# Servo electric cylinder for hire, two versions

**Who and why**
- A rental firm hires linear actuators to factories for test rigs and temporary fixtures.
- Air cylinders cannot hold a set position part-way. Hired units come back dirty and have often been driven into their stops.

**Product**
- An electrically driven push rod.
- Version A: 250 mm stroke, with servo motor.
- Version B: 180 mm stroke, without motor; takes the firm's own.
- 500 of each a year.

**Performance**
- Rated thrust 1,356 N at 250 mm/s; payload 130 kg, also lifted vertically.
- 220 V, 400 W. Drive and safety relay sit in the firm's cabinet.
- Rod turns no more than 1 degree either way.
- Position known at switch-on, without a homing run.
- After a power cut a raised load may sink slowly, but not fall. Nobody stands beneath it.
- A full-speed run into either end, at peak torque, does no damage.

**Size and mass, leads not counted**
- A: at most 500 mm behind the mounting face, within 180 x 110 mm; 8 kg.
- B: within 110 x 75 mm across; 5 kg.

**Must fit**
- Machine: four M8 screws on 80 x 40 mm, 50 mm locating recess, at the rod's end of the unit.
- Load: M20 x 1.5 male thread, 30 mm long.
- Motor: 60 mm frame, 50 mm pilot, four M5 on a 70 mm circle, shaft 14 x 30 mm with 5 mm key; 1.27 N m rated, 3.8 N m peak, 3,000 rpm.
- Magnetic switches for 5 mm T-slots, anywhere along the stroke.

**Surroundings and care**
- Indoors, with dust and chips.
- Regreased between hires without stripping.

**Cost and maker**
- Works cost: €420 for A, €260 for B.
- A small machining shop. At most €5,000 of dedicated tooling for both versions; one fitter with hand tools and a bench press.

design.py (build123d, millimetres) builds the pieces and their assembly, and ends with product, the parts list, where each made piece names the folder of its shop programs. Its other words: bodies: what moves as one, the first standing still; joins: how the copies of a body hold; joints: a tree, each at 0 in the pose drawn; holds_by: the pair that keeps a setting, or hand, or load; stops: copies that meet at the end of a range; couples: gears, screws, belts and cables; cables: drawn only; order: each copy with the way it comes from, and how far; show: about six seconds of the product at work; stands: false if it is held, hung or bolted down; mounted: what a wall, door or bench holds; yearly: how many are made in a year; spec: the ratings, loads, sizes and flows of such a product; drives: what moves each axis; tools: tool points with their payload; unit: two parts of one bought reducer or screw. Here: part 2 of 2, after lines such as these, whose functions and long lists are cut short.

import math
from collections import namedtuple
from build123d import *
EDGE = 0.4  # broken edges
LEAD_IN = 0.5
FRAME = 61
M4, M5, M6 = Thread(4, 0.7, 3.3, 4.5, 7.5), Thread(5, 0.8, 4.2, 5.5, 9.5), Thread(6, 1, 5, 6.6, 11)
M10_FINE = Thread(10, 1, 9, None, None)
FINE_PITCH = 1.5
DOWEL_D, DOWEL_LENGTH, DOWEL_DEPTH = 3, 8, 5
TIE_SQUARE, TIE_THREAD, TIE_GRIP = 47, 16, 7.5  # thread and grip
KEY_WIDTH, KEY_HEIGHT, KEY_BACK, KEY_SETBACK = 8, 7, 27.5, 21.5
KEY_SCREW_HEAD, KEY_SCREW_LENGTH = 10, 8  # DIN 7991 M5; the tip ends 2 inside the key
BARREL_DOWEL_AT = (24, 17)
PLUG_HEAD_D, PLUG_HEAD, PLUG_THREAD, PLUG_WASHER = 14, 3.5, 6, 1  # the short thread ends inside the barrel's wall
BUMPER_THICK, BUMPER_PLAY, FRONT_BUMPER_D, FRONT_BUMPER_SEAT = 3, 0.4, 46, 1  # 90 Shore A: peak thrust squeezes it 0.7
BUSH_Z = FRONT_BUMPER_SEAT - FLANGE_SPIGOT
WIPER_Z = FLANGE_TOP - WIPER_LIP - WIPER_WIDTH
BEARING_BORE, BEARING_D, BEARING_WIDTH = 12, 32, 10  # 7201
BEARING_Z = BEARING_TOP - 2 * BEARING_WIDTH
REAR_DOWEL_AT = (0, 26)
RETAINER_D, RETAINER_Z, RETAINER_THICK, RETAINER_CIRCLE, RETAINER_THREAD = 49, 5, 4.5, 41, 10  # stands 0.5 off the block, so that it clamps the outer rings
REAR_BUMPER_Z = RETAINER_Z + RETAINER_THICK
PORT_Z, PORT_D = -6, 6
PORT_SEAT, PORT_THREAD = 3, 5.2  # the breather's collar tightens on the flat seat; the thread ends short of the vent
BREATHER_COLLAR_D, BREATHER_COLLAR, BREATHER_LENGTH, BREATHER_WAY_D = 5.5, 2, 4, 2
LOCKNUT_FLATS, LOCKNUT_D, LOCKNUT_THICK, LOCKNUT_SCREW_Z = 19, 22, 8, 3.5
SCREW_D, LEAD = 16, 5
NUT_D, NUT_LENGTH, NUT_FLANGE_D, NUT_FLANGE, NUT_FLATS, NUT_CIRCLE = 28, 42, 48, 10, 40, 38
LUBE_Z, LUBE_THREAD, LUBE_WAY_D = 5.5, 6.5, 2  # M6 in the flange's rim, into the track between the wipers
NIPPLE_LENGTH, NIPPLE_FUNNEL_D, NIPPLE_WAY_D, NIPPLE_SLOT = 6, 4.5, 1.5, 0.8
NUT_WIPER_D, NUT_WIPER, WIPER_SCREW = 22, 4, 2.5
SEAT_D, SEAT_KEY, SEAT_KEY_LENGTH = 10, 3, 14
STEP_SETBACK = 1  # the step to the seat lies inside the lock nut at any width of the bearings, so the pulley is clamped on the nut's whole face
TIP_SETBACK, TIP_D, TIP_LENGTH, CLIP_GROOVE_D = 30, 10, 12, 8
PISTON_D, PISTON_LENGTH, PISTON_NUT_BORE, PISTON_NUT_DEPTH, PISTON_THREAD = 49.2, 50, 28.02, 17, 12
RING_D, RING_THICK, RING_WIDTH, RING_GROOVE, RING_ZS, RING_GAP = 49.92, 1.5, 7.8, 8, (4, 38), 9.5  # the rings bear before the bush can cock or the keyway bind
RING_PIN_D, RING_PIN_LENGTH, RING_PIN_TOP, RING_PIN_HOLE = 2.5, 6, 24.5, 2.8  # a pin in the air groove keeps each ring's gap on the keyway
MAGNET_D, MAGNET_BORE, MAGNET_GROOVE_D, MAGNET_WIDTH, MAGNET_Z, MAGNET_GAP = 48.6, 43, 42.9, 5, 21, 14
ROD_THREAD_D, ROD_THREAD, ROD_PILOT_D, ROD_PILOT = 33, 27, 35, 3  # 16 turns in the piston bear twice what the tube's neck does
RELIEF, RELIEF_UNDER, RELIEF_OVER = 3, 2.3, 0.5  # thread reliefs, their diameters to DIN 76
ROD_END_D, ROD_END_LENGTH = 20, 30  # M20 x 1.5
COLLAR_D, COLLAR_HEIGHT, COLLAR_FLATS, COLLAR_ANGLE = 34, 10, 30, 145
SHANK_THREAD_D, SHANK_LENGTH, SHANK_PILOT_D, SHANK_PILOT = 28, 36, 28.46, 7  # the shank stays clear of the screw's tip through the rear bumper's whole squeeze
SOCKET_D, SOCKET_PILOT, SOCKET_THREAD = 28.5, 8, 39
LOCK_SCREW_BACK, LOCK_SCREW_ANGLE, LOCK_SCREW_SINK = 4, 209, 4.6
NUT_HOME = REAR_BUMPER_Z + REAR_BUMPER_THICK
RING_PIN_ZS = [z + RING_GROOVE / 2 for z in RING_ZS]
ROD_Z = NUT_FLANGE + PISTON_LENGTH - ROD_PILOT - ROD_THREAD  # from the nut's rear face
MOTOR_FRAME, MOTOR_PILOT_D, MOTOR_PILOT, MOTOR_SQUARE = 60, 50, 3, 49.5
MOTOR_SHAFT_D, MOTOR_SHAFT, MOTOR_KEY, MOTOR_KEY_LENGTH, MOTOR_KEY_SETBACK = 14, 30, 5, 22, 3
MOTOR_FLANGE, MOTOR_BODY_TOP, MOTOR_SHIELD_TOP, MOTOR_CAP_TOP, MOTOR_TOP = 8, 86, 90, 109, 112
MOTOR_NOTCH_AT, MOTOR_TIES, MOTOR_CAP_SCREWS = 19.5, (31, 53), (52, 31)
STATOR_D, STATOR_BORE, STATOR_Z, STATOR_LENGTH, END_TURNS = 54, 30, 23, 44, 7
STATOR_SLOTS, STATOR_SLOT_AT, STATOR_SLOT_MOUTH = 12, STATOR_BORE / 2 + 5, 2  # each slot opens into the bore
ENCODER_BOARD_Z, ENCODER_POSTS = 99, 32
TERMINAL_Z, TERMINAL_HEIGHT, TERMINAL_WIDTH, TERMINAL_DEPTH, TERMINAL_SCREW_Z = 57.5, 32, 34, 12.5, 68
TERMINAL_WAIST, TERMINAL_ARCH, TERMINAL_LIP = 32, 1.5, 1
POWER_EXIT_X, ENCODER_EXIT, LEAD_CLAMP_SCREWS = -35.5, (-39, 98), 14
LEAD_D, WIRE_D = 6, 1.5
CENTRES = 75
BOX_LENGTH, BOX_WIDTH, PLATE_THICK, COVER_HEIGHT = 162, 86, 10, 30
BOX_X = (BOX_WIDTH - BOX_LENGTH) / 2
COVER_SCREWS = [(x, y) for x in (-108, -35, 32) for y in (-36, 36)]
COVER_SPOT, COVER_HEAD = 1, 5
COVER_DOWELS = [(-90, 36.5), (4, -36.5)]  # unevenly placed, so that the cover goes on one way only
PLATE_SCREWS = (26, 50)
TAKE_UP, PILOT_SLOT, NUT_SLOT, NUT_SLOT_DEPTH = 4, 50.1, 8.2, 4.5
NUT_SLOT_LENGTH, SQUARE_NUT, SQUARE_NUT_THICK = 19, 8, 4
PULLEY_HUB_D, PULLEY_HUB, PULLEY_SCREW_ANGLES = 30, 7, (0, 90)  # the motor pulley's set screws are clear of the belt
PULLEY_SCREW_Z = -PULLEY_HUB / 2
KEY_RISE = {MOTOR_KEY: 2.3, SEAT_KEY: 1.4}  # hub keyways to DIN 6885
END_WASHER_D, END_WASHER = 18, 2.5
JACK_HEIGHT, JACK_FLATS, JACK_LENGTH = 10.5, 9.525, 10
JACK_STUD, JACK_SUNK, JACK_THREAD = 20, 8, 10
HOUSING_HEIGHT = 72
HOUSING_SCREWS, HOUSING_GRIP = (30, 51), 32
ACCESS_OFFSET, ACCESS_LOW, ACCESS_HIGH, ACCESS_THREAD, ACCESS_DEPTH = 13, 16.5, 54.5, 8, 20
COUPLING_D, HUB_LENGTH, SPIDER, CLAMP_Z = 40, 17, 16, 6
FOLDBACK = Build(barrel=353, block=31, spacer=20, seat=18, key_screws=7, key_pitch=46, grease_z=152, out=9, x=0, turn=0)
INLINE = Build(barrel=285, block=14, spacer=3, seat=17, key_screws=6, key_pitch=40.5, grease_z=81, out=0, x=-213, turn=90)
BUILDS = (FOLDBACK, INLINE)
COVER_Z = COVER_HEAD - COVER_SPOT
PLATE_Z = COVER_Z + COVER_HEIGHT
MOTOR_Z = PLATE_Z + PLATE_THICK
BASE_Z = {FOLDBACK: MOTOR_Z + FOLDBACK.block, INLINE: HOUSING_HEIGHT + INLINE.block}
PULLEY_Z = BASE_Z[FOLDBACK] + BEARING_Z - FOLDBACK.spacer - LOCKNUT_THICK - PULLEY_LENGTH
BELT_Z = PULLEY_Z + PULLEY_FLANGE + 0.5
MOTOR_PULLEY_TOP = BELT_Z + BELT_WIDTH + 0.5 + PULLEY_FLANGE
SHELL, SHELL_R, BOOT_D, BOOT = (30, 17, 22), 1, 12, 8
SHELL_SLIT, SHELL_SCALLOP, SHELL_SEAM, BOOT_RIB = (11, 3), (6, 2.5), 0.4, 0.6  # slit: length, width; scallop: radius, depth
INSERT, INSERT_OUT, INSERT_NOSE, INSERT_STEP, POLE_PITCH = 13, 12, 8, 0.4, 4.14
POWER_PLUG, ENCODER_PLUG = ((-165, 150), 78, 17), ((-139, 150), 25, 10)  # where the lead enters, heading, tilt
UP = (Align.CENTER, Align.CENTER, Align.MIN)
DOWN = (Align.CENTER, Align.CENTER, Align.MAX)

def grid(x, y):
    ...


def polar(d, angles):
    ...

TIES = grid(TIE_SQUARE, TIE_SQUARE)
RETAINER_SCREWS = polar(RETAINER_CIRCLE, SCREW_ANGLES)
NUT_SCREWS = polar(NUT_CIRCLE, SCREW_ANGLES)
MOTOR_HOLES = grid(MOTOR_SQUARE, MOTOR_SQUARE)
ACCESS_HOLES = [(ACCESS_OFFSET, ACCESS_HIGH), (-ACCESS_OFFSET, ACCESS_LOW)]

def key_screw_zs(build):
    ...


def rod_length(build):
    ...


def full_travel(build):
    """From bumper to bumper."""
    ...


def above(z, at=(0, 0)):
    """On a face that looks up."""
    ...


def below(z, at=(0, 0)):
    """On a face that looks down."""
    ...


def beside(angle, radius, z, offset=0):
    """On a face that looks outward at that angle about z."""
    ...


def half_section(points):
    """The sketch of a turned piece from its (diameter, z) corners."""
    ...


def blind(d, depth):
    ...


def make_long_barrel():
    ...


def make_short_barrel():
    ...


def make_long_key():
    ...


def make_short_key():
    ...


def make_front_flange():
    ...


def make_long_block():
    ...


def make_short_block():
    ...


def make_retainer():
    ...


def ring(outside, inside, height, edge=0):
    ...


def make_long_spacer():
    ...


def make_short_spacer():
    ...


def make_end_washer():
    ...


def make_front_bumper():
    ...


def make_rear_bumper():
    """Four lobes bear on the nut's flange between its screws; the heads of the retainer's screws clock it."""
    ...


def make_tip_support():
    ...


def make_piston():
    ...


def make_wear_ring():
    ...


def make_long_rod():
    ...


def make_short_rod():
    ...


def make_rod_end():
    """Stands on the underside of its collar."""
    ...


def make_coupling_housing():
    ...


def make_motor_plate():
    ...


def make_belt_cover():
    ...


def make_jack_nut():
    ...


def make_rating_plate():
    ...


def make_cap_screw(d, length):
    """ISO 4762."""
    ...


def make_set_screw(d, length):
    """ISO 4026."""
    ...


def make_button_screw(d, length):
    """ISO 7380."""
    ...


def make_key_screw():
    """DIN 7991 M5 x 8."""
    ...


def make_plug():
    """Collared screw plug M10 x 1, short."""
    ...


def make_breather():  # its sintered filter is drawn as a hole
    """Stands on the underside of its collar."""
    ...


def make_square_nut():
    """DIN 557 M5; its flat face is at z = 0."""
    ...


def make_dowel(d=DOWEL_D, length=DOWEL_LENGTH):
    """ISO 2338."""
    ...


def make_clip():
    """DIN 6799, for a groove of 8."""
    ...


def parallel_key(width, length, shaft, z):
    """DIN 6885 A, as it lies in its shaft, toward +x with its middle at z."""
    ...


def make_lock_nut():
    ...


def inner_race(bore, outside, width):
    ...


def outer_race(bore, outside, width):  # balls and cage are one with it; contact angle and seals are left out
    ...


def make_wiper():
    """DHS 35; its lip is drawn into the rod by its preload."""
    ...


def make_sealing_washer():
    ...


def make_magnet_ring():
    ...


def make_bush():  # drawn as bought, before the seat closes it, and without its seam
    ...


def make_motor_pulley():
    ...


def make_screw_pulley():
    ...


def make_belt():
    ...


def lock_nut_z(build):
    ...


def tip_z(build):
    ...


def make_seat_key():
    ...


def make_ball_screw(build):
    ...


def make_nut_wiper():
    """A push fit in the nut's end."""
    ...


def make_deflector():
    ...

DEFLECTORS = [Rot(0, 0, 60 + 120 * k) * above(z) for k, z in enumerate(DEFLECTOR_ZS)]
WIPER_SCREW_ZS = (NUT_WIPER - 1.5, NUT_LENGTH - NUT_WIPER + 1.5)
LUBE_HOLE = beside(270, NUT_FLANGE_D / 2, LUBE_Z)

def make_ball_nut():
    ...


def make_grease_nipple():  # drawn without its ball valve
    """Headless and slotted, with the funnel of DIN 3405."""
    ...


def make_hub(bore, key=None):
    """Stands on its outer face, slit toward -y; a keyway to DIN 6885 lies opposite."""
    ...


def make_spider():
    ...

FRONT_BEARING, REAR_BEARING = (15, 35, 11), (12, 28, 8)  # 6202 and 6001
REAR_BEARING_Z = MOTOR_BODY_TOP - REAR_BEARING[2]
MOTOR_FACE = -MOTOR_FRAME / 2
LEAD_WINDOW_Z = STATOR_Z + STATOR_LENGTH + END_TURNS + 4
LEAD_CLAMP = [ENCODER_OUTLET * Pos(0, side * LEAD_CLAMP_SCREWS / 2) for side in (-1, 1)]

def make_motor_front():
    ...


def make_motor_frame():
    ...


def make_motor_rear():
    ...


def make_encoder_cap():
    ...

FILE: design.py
def make_terminal_cover():
    front, top = MOTOR_FACE - TERMINAL_DEPTH, TERMINAL_Z + TERMINAL_HEIGHT
    with BuildPart() as part:
        with BuildSketch(Plane.XZ):
            Polygon((MOTOR_FACE, TERMINAL_Z), (MOTOR_FACE, top), (MOTOR_FACE - 5, top), (front, top - 9), (front, TERMINAL_Z), align=None)
        extrude(amount=TERMINAL_WIDTH / 2, both=True)
        fillet(part.edges().filter_by(Axis.Y).filter_by(lambda e: e.center().X < MOTOR_FACE - 1), 0.8)
        with BuildSketch(Plane.YZ.offset(MOTOR_FACE)):  # it narrows above its screws, and its top is arched
            wide, waist, shoulder = TERMINAL_WIDTH / 2, TERMINAL_WAIST / 2, top - TERMINAL_ARCH
            side = [(wide, TERMINAL_Z), (wide, TERMINAL_SCREW_Z), (waist, top - 9), (waist, shoulder)]
            with BuildLine():
                Polyline(*[(-y, z) for y, z in side[::-1]], *side)
                ThreePointArc((waist, shoulder), (0, top - EDGE), (-waist, shoulder))
            make_face()
        extrude(amount=-TERMINAL_DEPTH, mode=Mode.INTERSECT)
        with Locations((MOTOR_FACE, 0, TERMINAL_Z)):
            Box(TERMINAL_LIP, TERMINAL_WIDTH, TERMINAL_LIP, align=(Align.MAX, Align.CENTER, Align.MAX))
        with Locations((MOTOR_FACE, 0, TERMINAL_Z + 3)):
            Box(TERMINAL_DEPTH - 3, 16, 22, align=(Align.MAX, Align.CENTER, Align.MIN), mode=Mode.SUBTRACT)
        with Locations(below(TERMINAL_Z, (POWER_EXIT_X, 0))):
            blind(LEAD_D + 0.2, 4)
        for side in (-1, 1):
            with Locations(beside(180, -front, TERMINAL_SCREW_Z, side * (TERMINAL_WIDTH / 2 - 4))):
                Hole(1.5)
                blind(6.4, 6.5)
                with Locations((0, side * 3, 0)):
                    Box(6.4, 6, 6.5, align=DOWN, mode=Mode.SUBTRACT)
    return part.part


def stator_slots():
    with BuildSketch(Plane.XY.offset(STATOR_Z)) as sketch:
        with PolarLocations(STATOR_SLOT_AT, STATOR_SLOTS):
            Trapezoid(7, 7, 78, rotation=90)
    return sketch.sketch


def make_stator():  # a stack of insulated 0.35 mm laminations, drawn solid
    with BuildPart() as part:
        with Locations(above(STATOR_Z)):
            add(ring(STATOR_D, STATOR_BORE, STATOR_LENGTH))
        extrude(stator_slots(), STATOR_LENGTH, dir=(0, 0, 1), mode=Mode.SUBTRACT)
        with Locations(above(STATOR_Z)):
            with PolarLocations(STATOR_SLOT_AT / 2, STATOR_SLOTS):
                Box(STATOR_SLOT_AT, STATOR_SLOT_MOUTH, STATOR_LENGTH, align=UP, mode=Mode.SUBTRACT)
    return part.part


def make_winding():
    with BuildPart() as part:
        extrude(stator_slots(), STATOR_LENGTH, dir=(0, 0, 1))
        with Locations(above(STATOR_Z - END_TURNS), above(STATOR_Z + STATOR_LENGTH)):
            add(ring(STATOR_D - 4, STATOR_BORE + 1, END_TURNS, 0.8))
    return part.part


def make_motor_key():
    return parallel_key(MOTOR_KEY, MOTOR_KEY_LENGTH, MOTOR_SHAFT_D, MOTOR_KEY_SETBACK + MOTOR_KEY_LENGTH / 2 - MOTOR_SHAFT)


def make_rotor():  # shaft, core and magnets as one
    front, rear, magnets, top = FRONT_BEARING[2] + 1, REAR_BEARING_Z, STATOR_BORE - 1, ENCODER_BOARD_Z - 2.5
    shaft = [(0, -MOTOR_SHAFT), (MOTOR_SHAFT_D - 1, -MOTOR_SHAFT), (MOTOR_SHAFT_D, LEAD_IN - MOTOR_SHAFT), (MOTOR_SHAFT_D, -MOTOR_PILOT), (FRONT_BEARING[0], -MOTOR_PILOT), (FRONT_BEARING[0], front)]
    core = [(18, front), (18, STATOR_Z), (magnets, STATOR_Z), (magnets, STATOR_Z + STATOR_LENGTH), (15, STATOR_Z + STATOR_LENGTH), (15, rear)]
    tail = [(REAR_BEARING[0], rear), (REAR_BEARING[0], MOTOR_BODY_TOP), (9, MOTOR_BODY_TOP), (9, top), (0, top)]
    with BuildPart() as part:
        revolve(half_section(shaft + core + tail), Axis.Z)
        add(make_motor_key(), mode=Mode.SUBTRACT)
    return part.part


def make_encoder_board():
    """The sensor chip under it looks at a magnet in the shaft's end; the lead's header stands on top."""
    with BuildPart() as part:
        Cylinder(20, 1.6, align=UP)
        Box(5, 5, 1, align=DOWN)
        with Locations((-13, 0, 1.6)):
            Box(5, 14, 6, align=UP)
        with Locations((4, 6, 1.6), (4, -6, 1.6)):
            Box(6, 5, 1.5, align=UP)
    return part.part


def make_plug_shell():
    """Its lead comes in along +x at the origin."""
    length, width, height = SHELL
    with BuildPart() as part:
        with BuildSketch(Plane.XZ):
            Polygon((BOOT, -BOOT_D / 2 - 1), (2 * BOOT, -height / 2), (BOOT + length, -height / 2), (BOOT + length, height / 2), (2 * BOOT, height / 2), (BOOT, BOOT_D / 2 + 1), align=None)
        extrude(amount=width / 2, both=True)
        fillet(part.edges(), SHELL_R)
        with Locations([(BOOT + length, 0, side * height / 2) for side in (-1, 1)]):  # the seam between its halves
            Box(2 * (length - BOOT - 2), SHELL_SEAM, 2 * SHELL_SEAM, mode=Mode.SUBTRACT)
        with Locations(beside(180, 0, 0)):
            Cylinder(BOOT_D / 2, BOOT + 1, align=DOWN)
            with Locations(above(-BOOT / 4), above(-BOOT * 3 / 4)):
                Cylinder(BOOT_D / 2 + BOOT_RIB, 2 * BOOT_RIB)
            blind(LEAD_D + 0.2, BOOT + length)
        with Locations((BOOT + length, 0, 0)):
            Box(2 * INSERT_OUT, INSERT, INSERT, mode=Mode.SUBTRACT)
            Box(2 * SHELL_SLIT[0], SHELL_SLIT[1], height, mode=Mode.SUBTRACT)
            with Locations((SHELL_SCALLOP[0] - SHELL_SCALLOP[1], 0, 0)):
                Cylinder(SHELL_SCALLOP[0], width, rotation=(90, 0, 0), mode=Mode.SUBTRACT)
    return part.part


def make_plug_insert(rows):
    """Keyed by its latch; rows x rows poles."""
    mouth = BOOT + SHELL[0]
    with BuildPart() as part:
        with Locations((mouth - INSERT_NOSE / 2, 0, 0)):
            Box(2 * INSERT_OUT - INSERT_NOSE, INSERT, INSERT)
        with BuildSketch(Plane.YZ.offset(mouth + INSERT_OUT)):  # each pole has a sleeve of its own
            with GridLocations(POLE_PITCH, POLE_PITCH, rows, rows):
                RectangleRounded(POLE_PITCH - INSERT_STEP, POLE_PITCH - INSERT_STEP, INSERT_STEP)
        extrude(amount=-INSERT_NOSE)
        with Locations((mouth + 1, 0, INSERT / 2)):
            Box(2, 4, 2, align=(Align.MIN, Align.CENTER, Align.MIN))
            with Locations((0, 0, 1)):
                Box(INSERT_NOSE, 4, 1, align=(Align.MIN, Align.CENTER, Align.MIN))
        with BuildSketch(Plane.YZ.offset(mouth + INSERT_OUT)):
            with GridLocations(POLE_PITCH, POLE_PITCH, rows, rows):
                Circle(1.4)
        extrude(amount=-10, mode=Mode.SUBTRACT)
    return part.part


def lying(at, heading, tilt):
    t = math.radians(tilt)
    height = (BOOT + SHELL[0] - SHELL_R) * math.sin(t) + (SHELL[2] / 2 - SHELL_R) * math.cos(t) + SHELL_R
    return above(height, at) * Rot(0, 0, heading) * Rot(0, tilt, 0)


# ---- Places

AT = {b: Pos(b.x, 0, BASE_Z[b]) * Rot(0, 0, b.turn) for b in BUILDS}
HEAD = {b: AT[b] * above(b.barrel) for b in BUILDS}
NUT = {b: AT[b] * above(NUT_HOME + b.out) for b in BUILDS}
PISTON = {b: NUT[b] * above(NUT_FLANGE) for b in BUILDS}
ROD = {b: NUT[b] * above(ROD_Z) * Rot(0, 0, LOCK_SCREW_ANGLE - b.turn) for b in BUILDS}
ROD_END = {b: NUT[b] * above(ROD_Z + rod_length(b)) * Rot(0, 0, COLLAR_ANGLE - b.turn) for b in BUILDS}
MOTOR = Pos(-CENTRES, 0, MOTOR_Z)
MOTOR_PULLEY = below(MOTOR_PULLEY_TOP, (-CENTRES, 0))
HOUSING = AT[INLINE] * above(-BASE_Z[INLINE])
HUBS = [HOUSING * below(ACCESS_HIGH + CLAMP_Z), HOUSING * above(ACCESS_LOW - CLAMP_Z)]
PLUGS = [lying(*POWER_PLUG), lying(*ENCODER_PLUG)]
DOWEL_OUT = DOWEL_LENGTH / 2
JACK_Z = MOTOR_Z + JACK_HEIGHT


def copies(name, count, which=0):
    """The names of count copies; which: 0 for the foldback's, 1 for the inline's."""
    return [f"{name}-{which * count + k + 1}" for k in range(count)]


def male(d, pitch, z0, z1):
    return {"male": True, "d": d, "pitch": pitch, "from": [0, 0, z0], "to": [0, 0, z1]}


def female(d, pitch, start, end):
    return {"male": False, "d": d, "pitch": pitch, "from": list(start), "to": list(end)}


def made(name, material, finish, **more):
    return {name: {"folder": name.lower().replace(" ", "_"), "material": material, "finish": finish, **more}}


def bought(name, finish, material, grams, **more):
    return {"bought": name, "finish": finish, "material": material, "grams": grams, **more}


def rod_threads(build):
    top = rod_length(build)
    return [male(ROD_THREAD_D, FINE_PITCH, 0, ROD_THREAD - RELIEF), female(SHANK_THREAD_D, FINE_PITCH, (0, 0, top - SOCKET_PILOT), (0, 0, top - SOCKET_THREAD))]


def screw_threads(build):
    nut, end = lock_nut_z(build), lock_nut_z(build) - build.seat
    return [male(BEARING_BORE, 1, nut + STEP_SETBACK, nut + LOCKNUT_THICK + 2)] + [female(M4.d, M4.pitch, (0, 0, end), (0, 0, end + 9))] * (build is FOLDBACK)


def nut_threads():
    wipers = [female(WIPER_SCREW, 0.45, (NUT_D / 2, 0, z), (NUT_WIPER_D / 2, 0, z)) for z in WIPER_SCREW_ZS]
    return [*wipers, female(M6.d, M6.pitch, (0, -NUT_FLANGE_D / 2, LUBE_Z), (0, LUBE_THREAD - NUT_FLANGE_D / 2, LUBE_Z))]


def pulley_threads():
    return [female(M4.d, M4.pitch, (*polar(PULLEY_HUB_D, [a])[0], PULLEY_SCREW_Z), (*polar(2 * r, [a])[0], PULLEY_SCREW_Z)) for a, r in zip(PULLEY_SCREW_ANGLES, (MOTOR_SHAFT_D / 2 + KEY_RISE[MOTOR_KEY], MOTOR_SHAFT_D / 2))]


def hub_threads():
    return [female(M5.d, M5.pitch, (0.75, -ACCESS_OFFSET, CLAMP_Z), (14, -ACCESS_OFFSET, CLAMP_Z))]


def lead(d, *points, finish="black rubber"):
    """A cable through (place, direction) pairs."""
    return {"d": d, "finish": finish, "through": [["frame", list(p), list(Vector(way).normalized())] for p, way in points]}


def in_motor(x, y, z):
    return (x - CENTRES, y, z + MOTOR_Z)


def into_plug(plug, x):
    return tuple((plug * Pos(x, 0, 0)).position), tuple(plug.x_axis.direction)


SIZE = {FOLDBACK: "Long", INLINE: "Short"}
ALLOY, BLACK, SILVER, STEEL = "aluminium 6061-T6", "black anodised", "anodised aluminium", "steel C45"
SERVO = "AC servo motor 60 mm frame, 220 V 400 W, 1.27 N m at 3000 rpm, 17-bit multi-turn absolute encoder"
BALL_SCREW = "ball screw set 1605 C7, ends machined, four-hole flange nut with M6 lube hole"
BEARING = "angular contact ball bearing 7201 B 2RS (12 x 32 x 10), universally matched"
COUPLING = "jaw coupling D40 L50, clamp hubs 10 plain and 14 with keyway"
MOTOR_FIXED = ["Motor frame-1", "Motor front shield-1", "Motor rear shield-1", "Motor stator-1", "Motor winding-1", "Motor front outer ring-1", "Motor rear outer ring-1", "Encoder board-1", "Encoder cap-1", "Terminal cover-1", *copies("Motor tie screw", 8), *copies("Encoder cap screw", 4), *copies("Terminal screw", 2), *copies("Lead clamp screw", 2)]
MOTOR_TURNING = ["Motor rotor-1", "Motor front inner ring-1", "Motor rear inner ring-1"]
Z_UP, Z_DOWN = [0, 0, 1], [0, 0, -1]


def outward(build, angle):
    """A direction of the cylinder's own frame."""
    return [*polar(2, [angle + build.turn])[0], 0]


def put(names, way=None, travel=30, **more):
    return {"put": names if isinstance(names, list) else [names], **({"from": way, "travel": travel} if way else {}), **more}


def key_screws(build):
    return copies("Bright key screw" if build is FOLDBACK else "Black key screw", build.key_screws)


def rod_body(k, build):
    n = k + 1
    return [f"{SIZE[build]} rod-1", f"Rod end-{n}", f"Rod end screw-{n}", f"Piston-{n}", f"Magnet ring-{n}", f"Ball nut-{n}", f"Grease nipple-{n}", *copies("Wear ring", 2, k), *copies("Ring pin", 2, k), *copies("Nut screw", 4, k), *copies("Deflector", 3, k), *copies("Nut wiper", 2, k), *copies("Wiper screw", 2, k)]


def screw_body(k, build):
    n, size = k + 1, SIZE[build]
    return [f"{size} ball screw-1", f"{size} spacer-1", f"Lock nut-{n}", f"Tip support-{n}", f"Tip clip-{n}", *copies("Bearing inner ring", 2, k), *copies("Lock nut screw", 2, k)]


def cylinder_steps(k, build):
    """All that the two builds share, from the bearing block to the grease plug."""
    n, size, far = k + 1, SIZE[build], build.barrel + 80
    dowels = copies("Dowel", 3, k)
    piston = [put(f"Piston-{n}"), put(copies("Ring pin", 2, k), outward(build, 0)), put([*copies("Wear ring", 2, k), f"Magnet ring-{n}"], outward(build, 0), 60)]  # the rings are sprung open
    spindle = [
        put([f"{size} ball screw-1", f"Ball nut-{n}", *copies("Deflector", 3, k), *copies("Nut wiper", 2, k), *copies("Wiper screw", 2, k)]),
        put(f"Grease nipple-{n}", outward(build, 270)),
        {"group": f"piston {n}", "steps": piston},
        put(f"@piston {n}", Z_UP, far),
        put(copies("Nut screw", 4, k), Z_DOWN),
        put(f"Tip support-{n}", Z_UP),
        put(f"Tip clip-{n}", outward(build, 180)),
        put(f"{size} rod-1", Z_UP, far),
    ]
    # The barrel lies on its key face, so that the key rests in its seat, and a setting bar pushes it to its holes.
    keyed_barrel = [put(f"{size} barrel-1"), put(f"{size} key-1", Z_UP, far), put(key_screws(build), outward(build, 180))]
    head = [put(f"Front flange-{n}"), put(f"Guide bush-{n}", Z_DOWN), put([f"Front bumper-{n}", dowels[2]], Z_DOWN), put(f"Rod wiper-{n}", Z_UP)]
    return [
        put(f"{size} block-1", Z_UP),
        put(dowels[0], Z_UP),
        put(dowels[1], Z_DOWN),
        put(f"Breather-{n}", outward(build, 180)),  # 0.6 N m on its seat, dry, so that its filter stays open
        *[put(list(pair), Z_UP) for pair in zip(copies("Bearing outer ring", 2, k), copies("Bearing inner ring", 2, k))],  # back to back
        put(f"Retainer-{n}", Z_UP),
        put(copies("Retainer screw", 4, k), Z_UP),
        put(f"Rear bumper-{n}", Z_UP),
        {"group": f"spindle {n}", "steps": spindle},
        put(f"@spindle {n}", Z_UP, 90),
        put(f"{size} spacer-1", Z_DOWN, 60),
        put(f"Lock nut-{n}", Z_DOWN, 40),
        *[put(name, outward(build, a)) for name, a in zip(copies("Lock nut screw", 2, k), (0, 90))],
        {"group": f"barrel {n}", "steps": keyed_barrel},
        put(f"@barrel {n}", Z_UP, far),
        put(copies("Rear screw", 4, k), Z_DOWN, 60),
        {"group": f"head {n}", "steps": head},
        put(f"@head {n}", Z_UP, 60),
        put(copies("Front screw", 4, k), Z_UP),
        put(f"Rod end-{n}", Z_UP),
        put(f"Rod end screw-{n}", outward(build, LOCK_SCREW_ANGLE - build.turn)),
        put(f"Sealing washer-{n}", outward(build, 270)),
        put("Bright plug-1" if build is FOLDBACK else "Black plug-1", outward(build, 270)),
    ]


def cylinder_joins(k, build):
    n, size = k + 1, SIZE[build]
    dowels = copies("Dowel", 3, k)
    return [
        [f"Guide bush-{n}", f"Front flange-{n}", "press"],
        [f"Front bumper-{n}", f"Front flange-{n}", "glue"],
        [f"Rear bumper-{n}", f"Retainer-{n}", "glue"],
        [f"Rod wiper-{n}", f"Front flange-{n}", "snap"],  # folded into its groove
        [dowels[0], f"{size} block-1", "press"],
        [dowels[1], f"{size} block-1", "press"],
        [dowels[2], f"Front flange-{n}", "press"],
        [f"{size} rod-1", f"Piston-{n}", "glue"],  # locking compound on thread and pilot
        *[[name, f"Ball nut-{n}", "press"] for name in copies("Nut wiper", 2, k)],
        *[[name, f"Piston-{n}", "press"] for name in copies("Ring pin", 2, k)],
        *[[name, f"Piston-{n}", "snap"] for name in copies("Wear ring", 2, k)],  # they spring into their grooves, over their pins
        [f"Magnet ring-{n}", f"Piston-{n}", "glue"],  # with its gap on the keyway
    ]


def travel_range(build):
    return [-build.out, full_travel(build) - build.out]


NAMES = {FOLDBACK: "foldback", INLINE: "inline"}
RATED_TORQUE, PEAK_TORQUE, RPM, EFFICIENCY = 1.27, 3.8, 3000, 0.85  # of belt, bearings and screw together
THRUST, PEAK_THRUST = (int(2000 * math.pi * torque * EFFICIENCY / LEAD) for torque in (RATED_TORQUE, PEAK_TORQUE))
SPEED = RPM * LEAD // 60

if __name__ == "__main__":
    dowel, plug, key_screw = make_dowel(), make_plug(), make_key_screw()
    m6x20, m5x20, m5x16, m4x12 = make_cap_screw(6, 20), make_cap_screw(5, 20), make_cap_screw(5, 16), make_button_screw(4, 12)
    flange, retainer, piston, rod_end, wear_ring = make_front_flange(), make_retainer(), make_piston(), make_rod_end(), make_wear_ring()
    inner, outer = inner_race(BEARING_BORE, BEARING_D, BEARING_WIDTH), outer_race(BEARING_BORE, BEARING_D, BEARING_WIDTH)
    ball_nut, deflector = make_ball_nut(), make_deflector()
    bearings = [AT[b] * above(BEARING_Z + k * BEARING_WIDTH) for b in BUILDS for k in (0, 1)]
    tie_screws = [place for at in grid(*MOTOR_TIES) for place in (below(5, at), above(MOTOR_SHIELD_TOP, at))]
    assembly = Compound(children=[
        AT[FOLDBACK] * make_long_barrel(),  # Long barrel-1
        AT[INLINE] * make_short_barrel(),  # Short barrel-1
        AT[FOLDBACK] * Pos(-KEY_BACK, 0) * make_long_key(),  # Long key-1
        AT[INLINE] * Pos(-KEY_BACK, 0) * make_short_key(),  # Short key-1
        *[AT[FOLDBACK] * beside(180, FRAME / 2, z) * key_screw for z in key_screw_zs(FOLDBACK)],  # Bright key screw
        *[AT[INLINE] * beside(180, FRAME / 2, z) * key_screw for z in key_screw_zs(INLINE)],  # Black key screw
        *[AT[b] * beside(270, FRAME / 2, b.grease_z) * make_sealing_washer() for b in BUILDS],  # Sealing washer
        AT[FOLDBACK] * beside(270, FRAME / 2 + PLUG_WASHER, FOLDBACK.grease_z) * plug,  # Bright plug-1
        AT[INLINE] * beside(270, FRAME / 2 + PLUG_WASHER, INLINE.grease_z) * plug,  # Black plug-1
        *[HEAD[b] * flange for b in BUILDS],  # Front flange
        *[HEAD[b] * above(TIE_GRIP, at) * m6x20 for b in BUILDS for at in TIES],  # Front screw
        *[HEAD[b] * above(BUSH_Z) * make_bush() for b in BUILDS],  # Guide bush
        *[HEAD[b] * above(WIPER_Z) * make_wiper() for b in BUILDS],  # Rod wiper
        *[HEAD[b] * above(BUSH_Z - BUMPER_THICK) * make_front_bumper() for b in BUILDS],  # Front bumper
        AT[FOLDBACK] * make_long_block(),  # Long block-1
        AT[INLINE] * make_short_block(),  # Short block-1
        *[AT[b] * below(-TIE_GRIP, at) * m6x20 for b in BUILDS for at in TIES],  # Rear screw
        *[AT[b] * above(z - DOWEL_OUT, at) * dowel for b in BUILDS for z, at in ((0, BARREL_DOWEL_AT), (-b.block, REAR_DOWEL_AT), (b.barrel, BARREL_DOWEL_AT))],  # Dowel
        *[AT[b] * beside(180, FRAME / 2 - PORT_SEAT, PORT_Z) * make_breather() for b in BUILDS],  # Breather
        *[at * outer for at in bearings],  # Bearing outer ring
        *[at * inner for at in bearings],  # Bearing inner ring
        *[AT[b] * retainer for b in BUILDS],  # Retainer
        *[AT[b] * above(RETAINER_Z + RETAINER_THICK, at) * m4x12 for b in BUILDS for at in RETAINER_SCREWS],  # Retainer screw
        *[AT[b] * above(REAR_BUMPER_Z) * make_rear_bumper() for b in BUILDS],  # Rear bumper
        AT[FOLDBACK] * make_ball_screw(FOLDBACK),  # Long ball screw-1
        AT[INLINE] * make_ball_screw(INLINE),  # Short ball screw-1
        AT[FOLDBACK] * above(BEARING_Z - FOLDBACK.spacer) * make_long_spacer(),  # Long spacer-1
        AT[INLINE] * above(BEARING_Z - INLINE.spacer) * make_short_spacer(),  # Short spacer-1
        *[AT[b] * above(lock_nut_z(b)) * make_lock_nut() for b in BUILDS],  # Lock nut
        *[AT[b] * beside(a, BEARING_BORE / 2 + 5, lock_nut_z(b) + LOCKNUT_SCREW_Z) * make_set_screw(4, 5) for b in BUILDS for a in (0, 90)],  # Lock nut screw
        *[AT[b] * above(tip_z(b)) * make_tip_support() for b in BUILDS],  # Tip support
        *[AT[b] * above(tip_z(b) + TIP_LENGTH) * make_clip() for b in BUILDS],  # Tip clip
        *[NUT[b] * ball_nut for b in BUILDS],  # Ball nut
        *[NUT[b] * at * deflector for b in BUILDS for at in DEFLECTORS],  # Deflector
        *[NUT[b] * at * make_nut_wiper() for b in BUILDS for at in (below(NUT_WIPER), above(NUT_LENGTH - NUT_WIPER))],  # Nut wiper
        *[NUT[b] * beside(0, NUT_WIPER_D / 2 + WIPER_SCREW, z) * make_set_screw(WIPER_SCREW, WIPER_SCREW) for b in BUILDS for z in WIPER_SCREW_ZS],  # Wiper screw
        *[NUT[b] * LUBE_HOLE * above(NIPPLE_LENGTH - LUBE_THREAD) * make_grease_nipple() for b in BUILDS],  # Grease nipple
        *[NUT[b] * below(0, at) * make_button_screw(5, 20) for b in BUILDS for at in NUT_SCREWS],  # Nut screw
        *[PISTON[b] * piston for b in BUILDS],  # Piston
        *[PISTON[b] * above(z + (RING_GROOVE - RING_WIDTH) / 2) * wear_ring for b in BUILDS for z in RING_ZS],  # Wear ring
        *[PISTON[b] * beside(0, RING_PIN_TOP - RING_PIN_LENGTH, z) * make_dowel(RING_PIN_D, RING_PIN_LENGTH) for b in BUILDS for z in RING_PIN_ZS],  # Ring pin
        *[PISTON[b] * above(MAGNET_Z + 0.1) * make_magnet_ring() for b in BUILDS],  # Magnet ring
        ROD[FOLDBACK] * make_long_rod(),  # Long rod-1
        ROD[INLINE] * make_short_rod(),  # Short rod-1
        *[ROD_END[b] * rod_end for b in BUILDS],  # Rod end
        *[ROD[b] * beside(0, SHANK_PILOT_D / 2 + 3, rod_length(b) - LOCK_SCREW_BACK) * make_set_screw(4, 3) for b in BUILDS],  # Rod end screw
        HOUSING * make_coupling_housing(),  # Coupling housing-1
        *[HOUSING * below(HOUSING_HEIGHT - HOUSING_GRIP, at) * make_cap_screw(4, 40) for at in grid(*HOUSING_SCREWS)],  # Housing screw
        *[HOUSING * beside(180, FRAME / 2, z, -y) * plug for y, z in ACCESS_HOLES],  # Black plug
        HUBS[0] * make_hub(SEAT_D),  # Screw hub-1
        HUBS[1] * make_hub(MOTOR_SHAFT_D, MOTOR_KEY),  # Motor hub-1
        HUBS[1] * above(HUB_LENGTH) * make_spider(),  # Spider-1
        *[at * beside(180, CLAMP_Z, CLAMP_Z, ACCESS_OFFSET) * m5x16 for at in HUBS],  # Clamp screw
        above(PLATE_Z) * make_motor_plate(),  # Motor plate-1
        *[below(PLATE_Z + M5.d, at) * m5x16 for at in grid(*PLATE_SCREWS)],  # Plate screw
        *[above(PLATE_Z - DOWEL_OUT, at) * dowel for at in COVER_DOWELS],  # Dowel
        above(COVER_Z) * make_belt_cover(),  # Belt cover-1

        *[below(COVER_Z + COVER_SPOT, at) * make_cap_screw(5, 35) for at in COVER_SCREWS],  # Cover screw
        beside(180, BOX_LENGTH / 2 - BOX_X, COVER_Z + COVER_HEIGHT / 2) * Rot(0, 0, 90) * make_rating_plate(),  # Rating plate-1
        beside(180, FRAME / 2 - JACK_SUNK + JACK_STUD, JACK_Z) * make_set_screw(5, JACK_STUD),  # Jack stud-1
        beside(180, CENTRES + MOTOR_FACE - JACK_LENGTH, JACK_Z) * make_jack_nut(),  # Jack nut-1
        above(PULLEY_Z) * make_screw_pulley(),  # Screw pulley-1
        AT[FOLDBACK] * make_seat_key(),  # Screw key-1
        below(PULLEY_Z) * make_end_washer(),  # End washer-1
        below(PULLEY_Z - END_WASHER) * make_button_screw(4, 10),  # End screw-1
        above(BELT_Z) * make_belt(),  # Belt-1
        MOTOR_PULLEY * make_motor_pulley(),  # Motor pulley-1
        MOTOR * make_motor_key(),  # Motor key-1
        *[MOTOR_PULLEY * beside(a, MOTOR_SHAFT_D / 2 + 6 + 0.4 * MOTOR_KEY * (a == 0), PULLEY_SCREW_Z) * make_set_screw(4, 6) for a in PULLEY_SCREW_ANGLES],  # Pulley screw
        *[MOTOR * above(MOTOR_FLANGE, at) * m5x20 for at in MOTOR_HOLES],  # Motor screw
        *[MOTOR * below(NUT_SLOT_DEPTH - PLATE_THICK, at) * make_square_nut() for at in MOTOR_HOLES],  # Motor nut
        MOTOR * make_motor_front(),  # Motor front shield-1
        MOTOR * make_motor_frame(),  # Motor frame-1
        MOTOR * make_motor_rear(),  # Motor rear shield-1
        MOTOR * make_stator(),  # Motor stator-1
        MOTOR * make_winding(),  # Motor winding-1
        MOTOR * make_rotor(),  # Motor rotor-1
        MOTOR * above(1) * outer_race(*FRONT_BEARING),  # Motor front outer ring-1
        MOTOR * above(1) * inner_race(*FRONT_BEARING),  # Motor front inner ring-1
        MOTOR * above(REAR_BEARING_Z) * outer_race(*REAR_BEARING),  # Motor rear outer ring-1
        MOTOR * above(REAR_BEARING_Z) * inner_race(*REAR_BEARING),  # Motor rear inner ring-1
        MOTOR * above(ENCODER_BOARD_Z) * make_encoder_board(),  # Encoder board-1
        MOTOR * make_encoder_cap(),  # Encoder cap-1
        MOTOR * make_terminal_cover(),  # Terminal cover-1
        *[MOTOR * at * make_cap_screw(3, 16) for at in tie_screws],  # Motor tie screw
        *[MOTOR * above(MOTOR_CAP_TOP, at) * make_cap_screw(3, 22) for at in grid(*MOTOR_CAP_SCREWS)],  # Encoder cap screw
        *[MOTOR * beside(180, MOTOR_FRAME / 2 + TERMINAL_DEPTH - 6.5, TERMINAL_SCREW_Z, side * (TERMINAL_WIDTH / 2 - 4)) * make_cap_screw(3, 10) for side in (-1, 1)],  # Terminal screw
        *[MOTOR * at * make_cap_screw(2.5, 6) for at in LEAD_CLAMP],  # Lead clamp screw
        PLUGS[0] * make_plug_shell(),  # Power plug shell-1
        PLUGS[0] * make_plug_insert(2),  # Power plug insert-1
        PLUGS[1] * make_plug_shell(),  # Encoder plug shell-1
        PLUGS[1] * make_plug_insert(3),  # Encoder plug insert-1
    ])

product = {
    "name": "Servo electric cylinder, 61 mm frame: foldback and inline builds",
    "yearly": 500,
    "pieces": {
        **made("Long barrel", "aluminium 6063-T6", SILVER),
        **made("Short barrel", "aluminium 6063-T6", SILVER),
        **made("Long key", STEEL, "blackened steel"),
        **made("Short key", STEEL, "blackened steel"),
        **made("Front flange", ALLOY, BLACK),
        **made("Long block", ALLOY, BLACK),
        **made("Short block", ALLOY, BLACK),
        **made("Coupling housing", ALLOY, BLACK),
        **made("Motor plate", ALLOY, BLACK),
        **made("Belt cover", ALLOY, BLACK),
        **made("Rating plate", "aluminium 5052-H32", BLACK),
        **made("Retainer", STEEL, "blackened steel"),
        **made("Long spacer", STEEL, "blackened steel"),
        **made("Short spacer", STEEL, "blackened steel"),
        **made("End washer", STEEL, "blackened steel"),
        **made("Jack nut", "free-cutting steel 11SMnPb30", "zinc steel"),
        **made("Piston", ALLOY, "dark grey anodised", threads=[female(ROD_THREAD_D, FINE_PITCH, (0, 0, PISTON_LENGTH - ROD_PILOT), (0, 0, PISTON_NUT_DEPTH + RELIEF))]),
        **made("Wear ring", "acetal (POM)", "white plastic", flexible=True),
        **made("Tip support", "acetal (POM)", "white plastic"),
        **made("Long rod", STEEL, "chrome", threads=rod_threads(FOLDBACK)),
        **made("Short rod", STEEL, "chrome", threads=rod_threads(INLINE)),
        **made("Rod end", STEEL, "blackened steel", threads=[male(SHANK_THREAD_D, FINE_PITCH, -SHANK_LENGTH, -SHANK_PILOT - RELIEF), male(ROD_END_D, FINE_PITCH, COLLAR_HEIGHT + ROD_END_LENGTH, COLLAR_HEIGHT + RELIEF)]),
        **made("Front bumper", "rubber NBR", "black rubber"),
        **made("Rear bumper", "rubber NBR", "black rubber"),
        "Long ball screw": bought(BALL_SCREW, "steel", "hardened shaft steel", 510, threads=screw_threads(FOLDBACK)),
        "Short ball screw": bought(BALL_SCREW, "steel", "hardened shaft steel", 400, threads=screw_threads(INLINE)),
        "Ball nut": bought(BALL_SCREW, "steel", "case-hardening steel 16MnCr5", 180, threads=nut_threads()),
        "Grease nipple": bought("flush funnel grease nipple M6 x 6, slotted", "zinc steel", "free-cutting steel 11SMnPb30", 1, threads=[male(M6.d, M6.pitch, 0, -NIPPLE_LENGTH)]),
        "Wiper screw": bought(BALL_SCREW, "blackened steel", STEEL, 0.1, threads=[male(WIPER_SCREW, 0.45, 0, -WIPER_SCREW)]),
        "Deflector": bought(BALL_SCREW, "orange plastic", "PA6", 0.3),
        "Nut wiper": bought(BALL_SCREW, "white plastic", "PA6", 0.7),
        "Bearing outer ring": bought(BEARING, "steel", "bearing steel 100Cr6", 26),
        "Bearing inner ring": bought(BEARING, "steel", "bearing steel 100Cr6", 11),
        "Lock nut": bought("ball screw lock nut RN12, M12 x 1", "blackened steel", STEEL, 14, threads=[female(BEARING_BORE, 1, (0, 0, 0), (0, 0, LOCKNUT_THICK)), *[female(M4.d, M4.pitch, (*polar(LOCKNUT_D, [a])[0], LOCKNUT_SCREW_Z), (*polar(BEARING_BORE, [a])[0], LOCKNUT_SCREW_Z)) for a in (0, 90)]]),
        "Lock nut screw": bought("brass-tipped set screw M4 x 5", "blackened steel", STEEL, 0.4, threads=[male(M4.d, M4.pitch, 0, -5)]),
        "Guide bush": bought("self-lubricating wrapped bronze bush ISO 3547, 35 x 39 x 20", "bronze", "phosphor bronze", 40),
        "Rod wiper": bought("polyurethane rod wiper DHS 35 x 43 x 5/6.5", "blue plastic", "TPU", 3),
        "Magnet ring": bought("split rubber-bonded piston magnet 48.6 x 43 x 4.8", "black rubber", "rubber NBR", 7),
        "Belt": bought("timing belt HTD 270-5M-15, glass cord", "black rubber", "rubber CR", 15),
        "Motor pulley": bought("timing pulley HTD 24-5M-15, one flange, hub with two M4, bore 14 H7 with keyway", SILVER, ALLOY, 51, threads=pulley_threads()),
        "Screw pulley": bought("timing pulley HTD 24-5M-15, one flange, bore 10 H7 with keyway", SILVER, ALLOY, 45),
        "Screw hub": bought(COUPLING, "aluminium", ALLOY, 60, threads=hub_threads()),
        "Motor hub": bought(COUPLING, "aluminium", ALLOY, 57, threads=hub_threads()),
        "Spider": bought(COUPLING, "red plastic", "TPU", 11),
        "Bright key screw": bought("countersunk socket screw DIN 7991 M5 x 8 A2", "stainless steel", "stainless steel 304", 2, threads=[male(M5.d, M5.pitch, -2.5, -KEY_SCREW_LENGTH)]),
        "Black key screw": bought("countersunk socket screw DIN 7991 M5 x 8 10.9", "blackened steel", "bolt steel 23MnB4", 2, threads=[male(M5.d, M5.pitch, -2.5, -KEY_SCREW_LENGTH)]),
        "Bright plug": bought("socket screw plug M10 x 1, 6 long, zinc plated", "zinc steel", STEEL, 7, threads=[male(M10_FINE.d, M10_FINE.pitch, 0, -PLUG_THREAD)]),
        "Black plug": bought("socket screw plug M10 x 1, 6 long, black", "blackened steel", STEEL, 7, threads=[male(M10_FINE.d, M10_FINE.pitch, 0, -PLUG_THREAD)]),
        "Sealing washer": bought("sealing washer DIN 7603 A 10 x 14 x 1", "copper", "copper", 0.6),
        "Breather": bought("sintered breather plug M4 x 4, collar 5.5", "blackened steel", "sintered steel", 0.6, threads=[male(M4.d, M4.pitch, 0, -BREATHER_LENGTH)]),
        "Screw key": bought("parallel key DIN 6885 A 3 x 3 x 14", "steel", STEEL, 1),
        "Motor key": bought("parallel key DIN 6885 A 5 x 5 x 22", "steel", STEEL, 4),
        **{name: {"bought": size, "finish": "blackened steel"} for name, size in {
            "Front screw": "ISO4762 M6x20", "Rear screw": "ISO4762 M6x20", "Retainer screw": "ISO7380 M4x12", "Nut screw": "ISO7380 M5x20",
            "Housing screw": "ISO4762 M4x40", "Clamp screw": "ISO4762 M5x16", "Plate screw": "ISO4762 M5x16", "Cover screw": "ISO4762 M5x35",
            "Motor screw": "ISO4762 M5x20", "End screw": "ISO7380 M4x10", "Pulley screw": "ISO4026 M4x6", "Rod end screw": "ISO4026 M4x3"}.items()},
        "Jack stud": {"bought": "ISO4026 M5x20", "finish": "zinc steel"},
        "Motor nut": bought("square nut DIN 557 M5", "zinc steel", "cold-heading steel C10C", 1.3, threads=[female(M5.d, M5.pitch, (0, 0, 0), (0, 0, SQUARE_NUT_THICK))]),
        "Dowel": {"bought": "ISO2338 3x8"},
        "Ring pin": {"bought": "ISO2338 2.5x6"},
        "Tip clip": {"bought": "DIN6799 8"},
        "Motor frame": bought(SERVO, SILVER, "aluminium 6063-T6", 180),
        "Motor front shield": bought(SERVO, "aluminium", "aluminium A380", 70),
        "Motor rear shield": bought(SERVO, "aluminium", "aluminium A380", 40),
        "Motor stator": bought(SERVO, "steel", "electrical steel M270-35A", 370),
        "Motor winding": bought(SERVO, "copper", "copper", 190),
        "Motor rotor": bought(SERVO, "steel", STEEL, 320),
        "Motor front outer ring": bought(SERVO, "steel", "bearing steel 100Cr6", 31),
        "Motor front inner ring": bought(SERVO, "steel", "bearing steel 100Cr6", 14),
        "Motor rear outer ring": bought(SERVO, "steel", "bearing steel 100Cr6", 15),
        "Motor rear inner ring": bought(SERVO, "steel", "bearing steel 100Cr6", 7),
        "Encoder board": bought(SERVO, "green plastic", "FR4", 5),
        "Encoder cap": bought(SERVO, "black plastic", "PA6-GF30", 35),
        "Terminal cover": bought(SERVO, "black plastic", "PA6-GF30", 10),
        "Motor tie screw": bought(SERVO, "blackened steel", STEEL, 1.3),
        "Encoder cap screw": bought(SERVO, "blackened steel", STEEL, 1.6),
        "Terminal screw": bought(SERVO, "blackened steel", STEEL, 1),
        "Lead clamp screw": bought(SERVO, "blackened steel", STEEL, 0.5),
        "Power plug shell": bought("4-pole motor plug, three phases and earth, 600 V 9 A, with hood", "black plastic", "PA6", 8),
        "Power plug insert": bought("4-pole motor plug, three phases and earth, 600 V 9 A, with hood", "white plastic", "PA6", 5),
        "Encoder plug shell": bought("9-pole encoder plug, with hood", "black plastic", "PA6", 8),
        "Encoder plug insert": bought("9-pole encoder plug, with hood", "white plastic", "PA6", 6),
    },
    "bodies": {
        "frame": ["Long barrel-1"],
        "foldback rod": rod_body(0, FOLDBACK),
        "foldback screw": [*screw_body(0, FOLDBACK), "Screw pulley-1", "Screw key-1", "End washer-1", "End screw-1"],
        "rotor": [*MOTOR_TURNING, "Motor pulley-1", "Motor key-1", *copies("Pulley screw", 2)],
        "inline rod": rod_body(1, INLINE),
        "inline screw": [*screw_body(1, INLINE), "Screw hub-1", "Motor hub-1", "Spider-1", *copies("Clamp screw", 2)],
    },
    "joins": [
        *cylinder_joins(0, FOLDBACK),
        *cylinder_joins(1, INLINE),
        ["Dowel-7", "Motor plate-1", "press"],
        ["Dowel-8", "Motor plate-1", "press"],
        ["Rating plate-1", "Belt cover-1", "glue"],
        ["Screw hub-1", "Short ball screw-1", "clamp"],
    ],
    # The ranges run from bumper to bumper; the drive keeps 5 or more off each, for strokes of 250 and 180.
    "joints": [
        {"name": "foldback stroke", "type": "slide", "on": "frame", "moves": "foldback rod", "at": list(HEAD[FOLDBACK].position), "axis": Z_UP, "range": travel_range(FOLDBACK)},
        # The bare rod (15 N) stays put by the drag of the wiper and of the preloaded bearings (some 60 N); a load needs the buyer's motor
        {"name": "inline stroke", "type": "slide", "on": "frame", "moves": "inline rod", "at": list(HEAD[INLINE].position), "axis": Z_UP, "range": travel_range(INLINE), "holds_by": ["Rod wiper-2", "Short rod-1"]},
        *[{"name": f"{NAMES[b]} screw", "type": "hinge", "on": "frame", "moves": f"{NAMES[b]} screw", "at": list(AT[b].position), "axis": Z_UP} for b in BUILDS],
        {"name": "rotor", "type": "hinge", "on": "frame", "moves": "rotor", "at": list(MOTOR.position), "axis": Z_UP},
    ],
    "stops": [
        {"joint": f"{NAMES[b]} stroke", "at": at, "between": pair}
        for n, b in enumerate(BUILDS, 1)
        for at, pair in zip(travel_range(b), ([f"Ball nut-{n}", f"Rear bumper-{n}"], [f"Piston-{n}", f"Front bumper-{n}"]))
    ],
    "couples": [
        *[{"follows": f"{NAMES[b]} screw", "drive": f"{NAMES[b]} stroke", "ratio": -360 / LEAD, "between": [f"{SIZE[b]} ball screw-1", f"Ball nut-{n}"], "unit": True} for n, b in enumerate(BUILDS, 1)],
        {"follows": "rotor", "drive": "foldback screw", "between": ["Motor pulley-1", "Screw pulley-1"], "belt": "Belt-1"},
    ],
    # Rod and payload take 1293 N of the rated thrust and the wiper 20 N; the peak leaves 11 m/s2 for speeding up. Standing, the motor holds them with 0.87 N m.
    # This motor has no holding brake, so the unit is released for pushing, and for lifting only where a load may sink slowly to its stop (see Stop, below).
    # A load that must stay up without power, or that someone can get under, takes the maker's brake motor on the same face.
    "drives": [{"joint": "foldback stroke", "by": ["Motor stator-1", "Motor rotor-1"], "rated": THRUST, "peak": PEAK_THRUST, "speed": SPEED, "brake": False}],
    "tools": [{"on": "Rod end-1", "at": list((ROD_END[FOLDBACK] * above(COLLAR_HEIGHT + ROD_END_LENGTH)).position), "payload_kg": 130}],  # an estimate, from the rated thrust
    # Supply: the servo drive stands in its own cabinet on 220 V AC, behind a breaker, and trips when the motor is overloaded; 24 V DC, 1 A there feeds the safety relay and the braking contactor.
    #   A braking resistor there, 50 ohm 300 W on the drive's chopper, takes what lowering or stopping the payload feeds back.
    # Stop: the button opens both channels of the safety relay (stop category 1). The drive brings the rod to rest in 25 ms, as it also does on an overload or, from its DC link, on a mains failure.
    #   Only then does safe torque off act and the contactor drop. Its normally closed contacts short U, V and W: the payload cannot fall, but sinks at 20 mm/s, with 1.9 A in the winding.
    # Motor: phases U, V, W and earth from the drive, 220 V, 2.8 A rated and 8.4 A peak, by the power lead (4 x 0.75 mm2) and its 4-pole plug.
    # Encoder: 5 V, 0.2 A, the serial pair and 3.6 V from the drive's backup cell, by the screened encoder lead and its 9-pole plug. It counts turns with the power off too.
    # Zero and limits: the zero is taught once, at the first encoder zero off the rear bumper, found at 5 mm/s and a fifth of rated torque. The drive's travel limits count from it, and it won't run if the count is lost.
    # There is no holding brake or fan. The barrel's slots are left free for the buyer's limit switches, which read the piston's magnet.
    # Inside the motor the cores are drawn apart; at the plugs each lead ends whole
    "cables": [
        lead(LEAD_D, (in_motor(POWER_EXIT_X, 0, TERMINAL_Z + 5), Z_DOWN), (in_motor(POWER_EXIT_X, 0, TERMINAL_Z - 2), Z_DOWN), ((-125, 10, 71), (-1, 0.8, -0.8)), ((-167, 72, 54), (-0.3, 1, -0.2)), into_plug(PLUGS[0], -2), into_plug(PLUGS[0], BOOT + SHELL[0] - INSERT_OUT)),
        *[lead(WIRE_D, (in_motor(POWER_EXIT_X, y / 2, TERMINAL_Z + 5), Z_UP), (in_motor(POWER_EXIT_X, y, LEAD_WINDOW_Z - 6), Z_UP), (in_motor(POWER_EXIT_X + 6, y, LEAD_WINDOW_Z), (1, 0, 0)), (in_motor(-22, y, LEAD_WINDOW_Z - 4), (0.5, 0, -1))) for y in (-3, 0, 3)],
        lead(WIRE_D, (in_motor(POWER_EXIT_X - 1, 2, TERMINAL_Z + 5), Z_UP), (in_motor(POWER_EXIT_X, 6, TERMINAL_Z + 13), Z_UP), (in_motor(MOTOR_FACE, 7, TERMINAL_Z + 19), (1, 0, 0.3)), finish="green plastic"),
        lead(2 * WIRE_D, (in_motor(ENCODER_EXIT[0] + 5, 0, ENCODER_EXIT[1] + 5), (1, 0, 0.4)), (in_motor(-25, 0, ENCODER_EXIT[1] + 6), (1, 0, 0)), (in_motor(-15.5, 0, ENCODER_EXIT[1] + 6), (1, 0, 0))),
        lead(LEAD_D, (in_motor(ENCODER_EXIT[0] + 5, 0, ENCODER_EXIT[1] + 5), (-1, 0, -1)), (in_motor(ENCODER_EXIT[0] - 2, 0, ENCODER_EXIT[1] - 2), (-1, 0, -1)), ((-138, 15, 103), (-0.5, 0.5, -1)), ((-159, 80, 41), (-0.05, 1, -0.6)), into_plug(PLUGS[1], -2), into_plug(PLUGS[1], BOOT + SHELL[0] - INSERT_OUT)),
    ],
    "order": [
        *cylinder_steps(0, FOLDBACK),
        {"group": "plate", "steps": [put("Motor plate-1"), put(["Dowel-7", "Dowel-8"], Z_DOWN)]},  # pressed in with the plate's motor side flat on the anvil
        put("@plate", Z_DOWN, 50),
        put(copies("Plate screw", 4), Z_DOWN),
        put("Jack stud-1", outward(FOLDBACK, 180)),
        put("Jack nut-1", outward(FOLDBACK, 180)),
        {"group": "motor", "steps": [
            put(MOTOR_FIXED + MOTOR_TURNING),
            put("Motor key-1", outward(FOLDBACK, 0)),
            put("Motor pulley-1", Z_DOWN),
            *[put(name, outward(FOLDBACK, -a)) for name, a in zip(copies("Pulley screw", 2), PULLEY_SCREW_ANGLES)],
        ]},
        put("@motor", Z_UP, 60),
        put(copies("Motor nut", 4), Z_DOWN),
        put(copies("Motor screw", 4), Z_UP),  # left slack until the belt is on and the jack nut has tensioned it, then 2.5 N m
        put("Screw key-1", outward(FOLDBACK, 0), 10),
        put("Belt-1", Z_DOWN),
        put("Screw pulley-1", Z_DOWN),
        put("End washer-1", Z_DOWN),
        put("End screw-1", Z_DOWN),  # 2 N m, against a strap wrench on the pulley
        put("Belt cover-1", Z_DOWN, 40),
        put(copies("Cover screw", 6), Z_DOWN, 50),
        put("Rating plate-1", outward(FOLDBACK, 180)),
        put(["Power plug shell-1", "Power plug insert-1"], Z_UP),
        put(["Encoder plug shell-1", "Encoder plug insert-1"], Z_UP),
        *cylinder_steps(1, INLINE),
        put(["Screw hub-1", "Spider-1", "Motor hub-1"], Z_DOWN),
        put(copies("Clamp screw", 2), outward(INLINE, 180)),
        put("Coupling housing-1", Z_DOWN, 80),
        put(copies("Housing screw", 4), Z_DOWN, 90),
        put(["Black plug-2", "Black plug-3"], outward(INLINE, 180)),
    ],
    "show": [
        {"move": {"foldback stroke": 240}, "seconds": 1.6},
        {"move": {"foldback stroke": 100, "inline stroke": 180}, "seconds": 1.5},
        {"move": {"foldback stroke": 200, "inline stroke": 60}, "seconds": 1.5},
        {"move": {"foldback stroke": 0, "inline stroke": 0}, "seconds": 1.5},
    ],
    "stands": False,
    "mounted": copies("Front flange", 2),
    "spec": {
        "grams": 10100,  # an estimate: 6.2 kg foldback and 3.9 kg inline
        "mates": [["Rod end-1", "M20x1.5"], ["Rod end-2", "M20x1.5"], ["Coupling housing-1", "PCD 70"]],
        "volts": 220,
        "watts": 400,
        "loads": [{"on": f"Rod end-{n}", "newtons": THRUST, "way": Z_DOWN} for n in (1, 2)],
    },
}
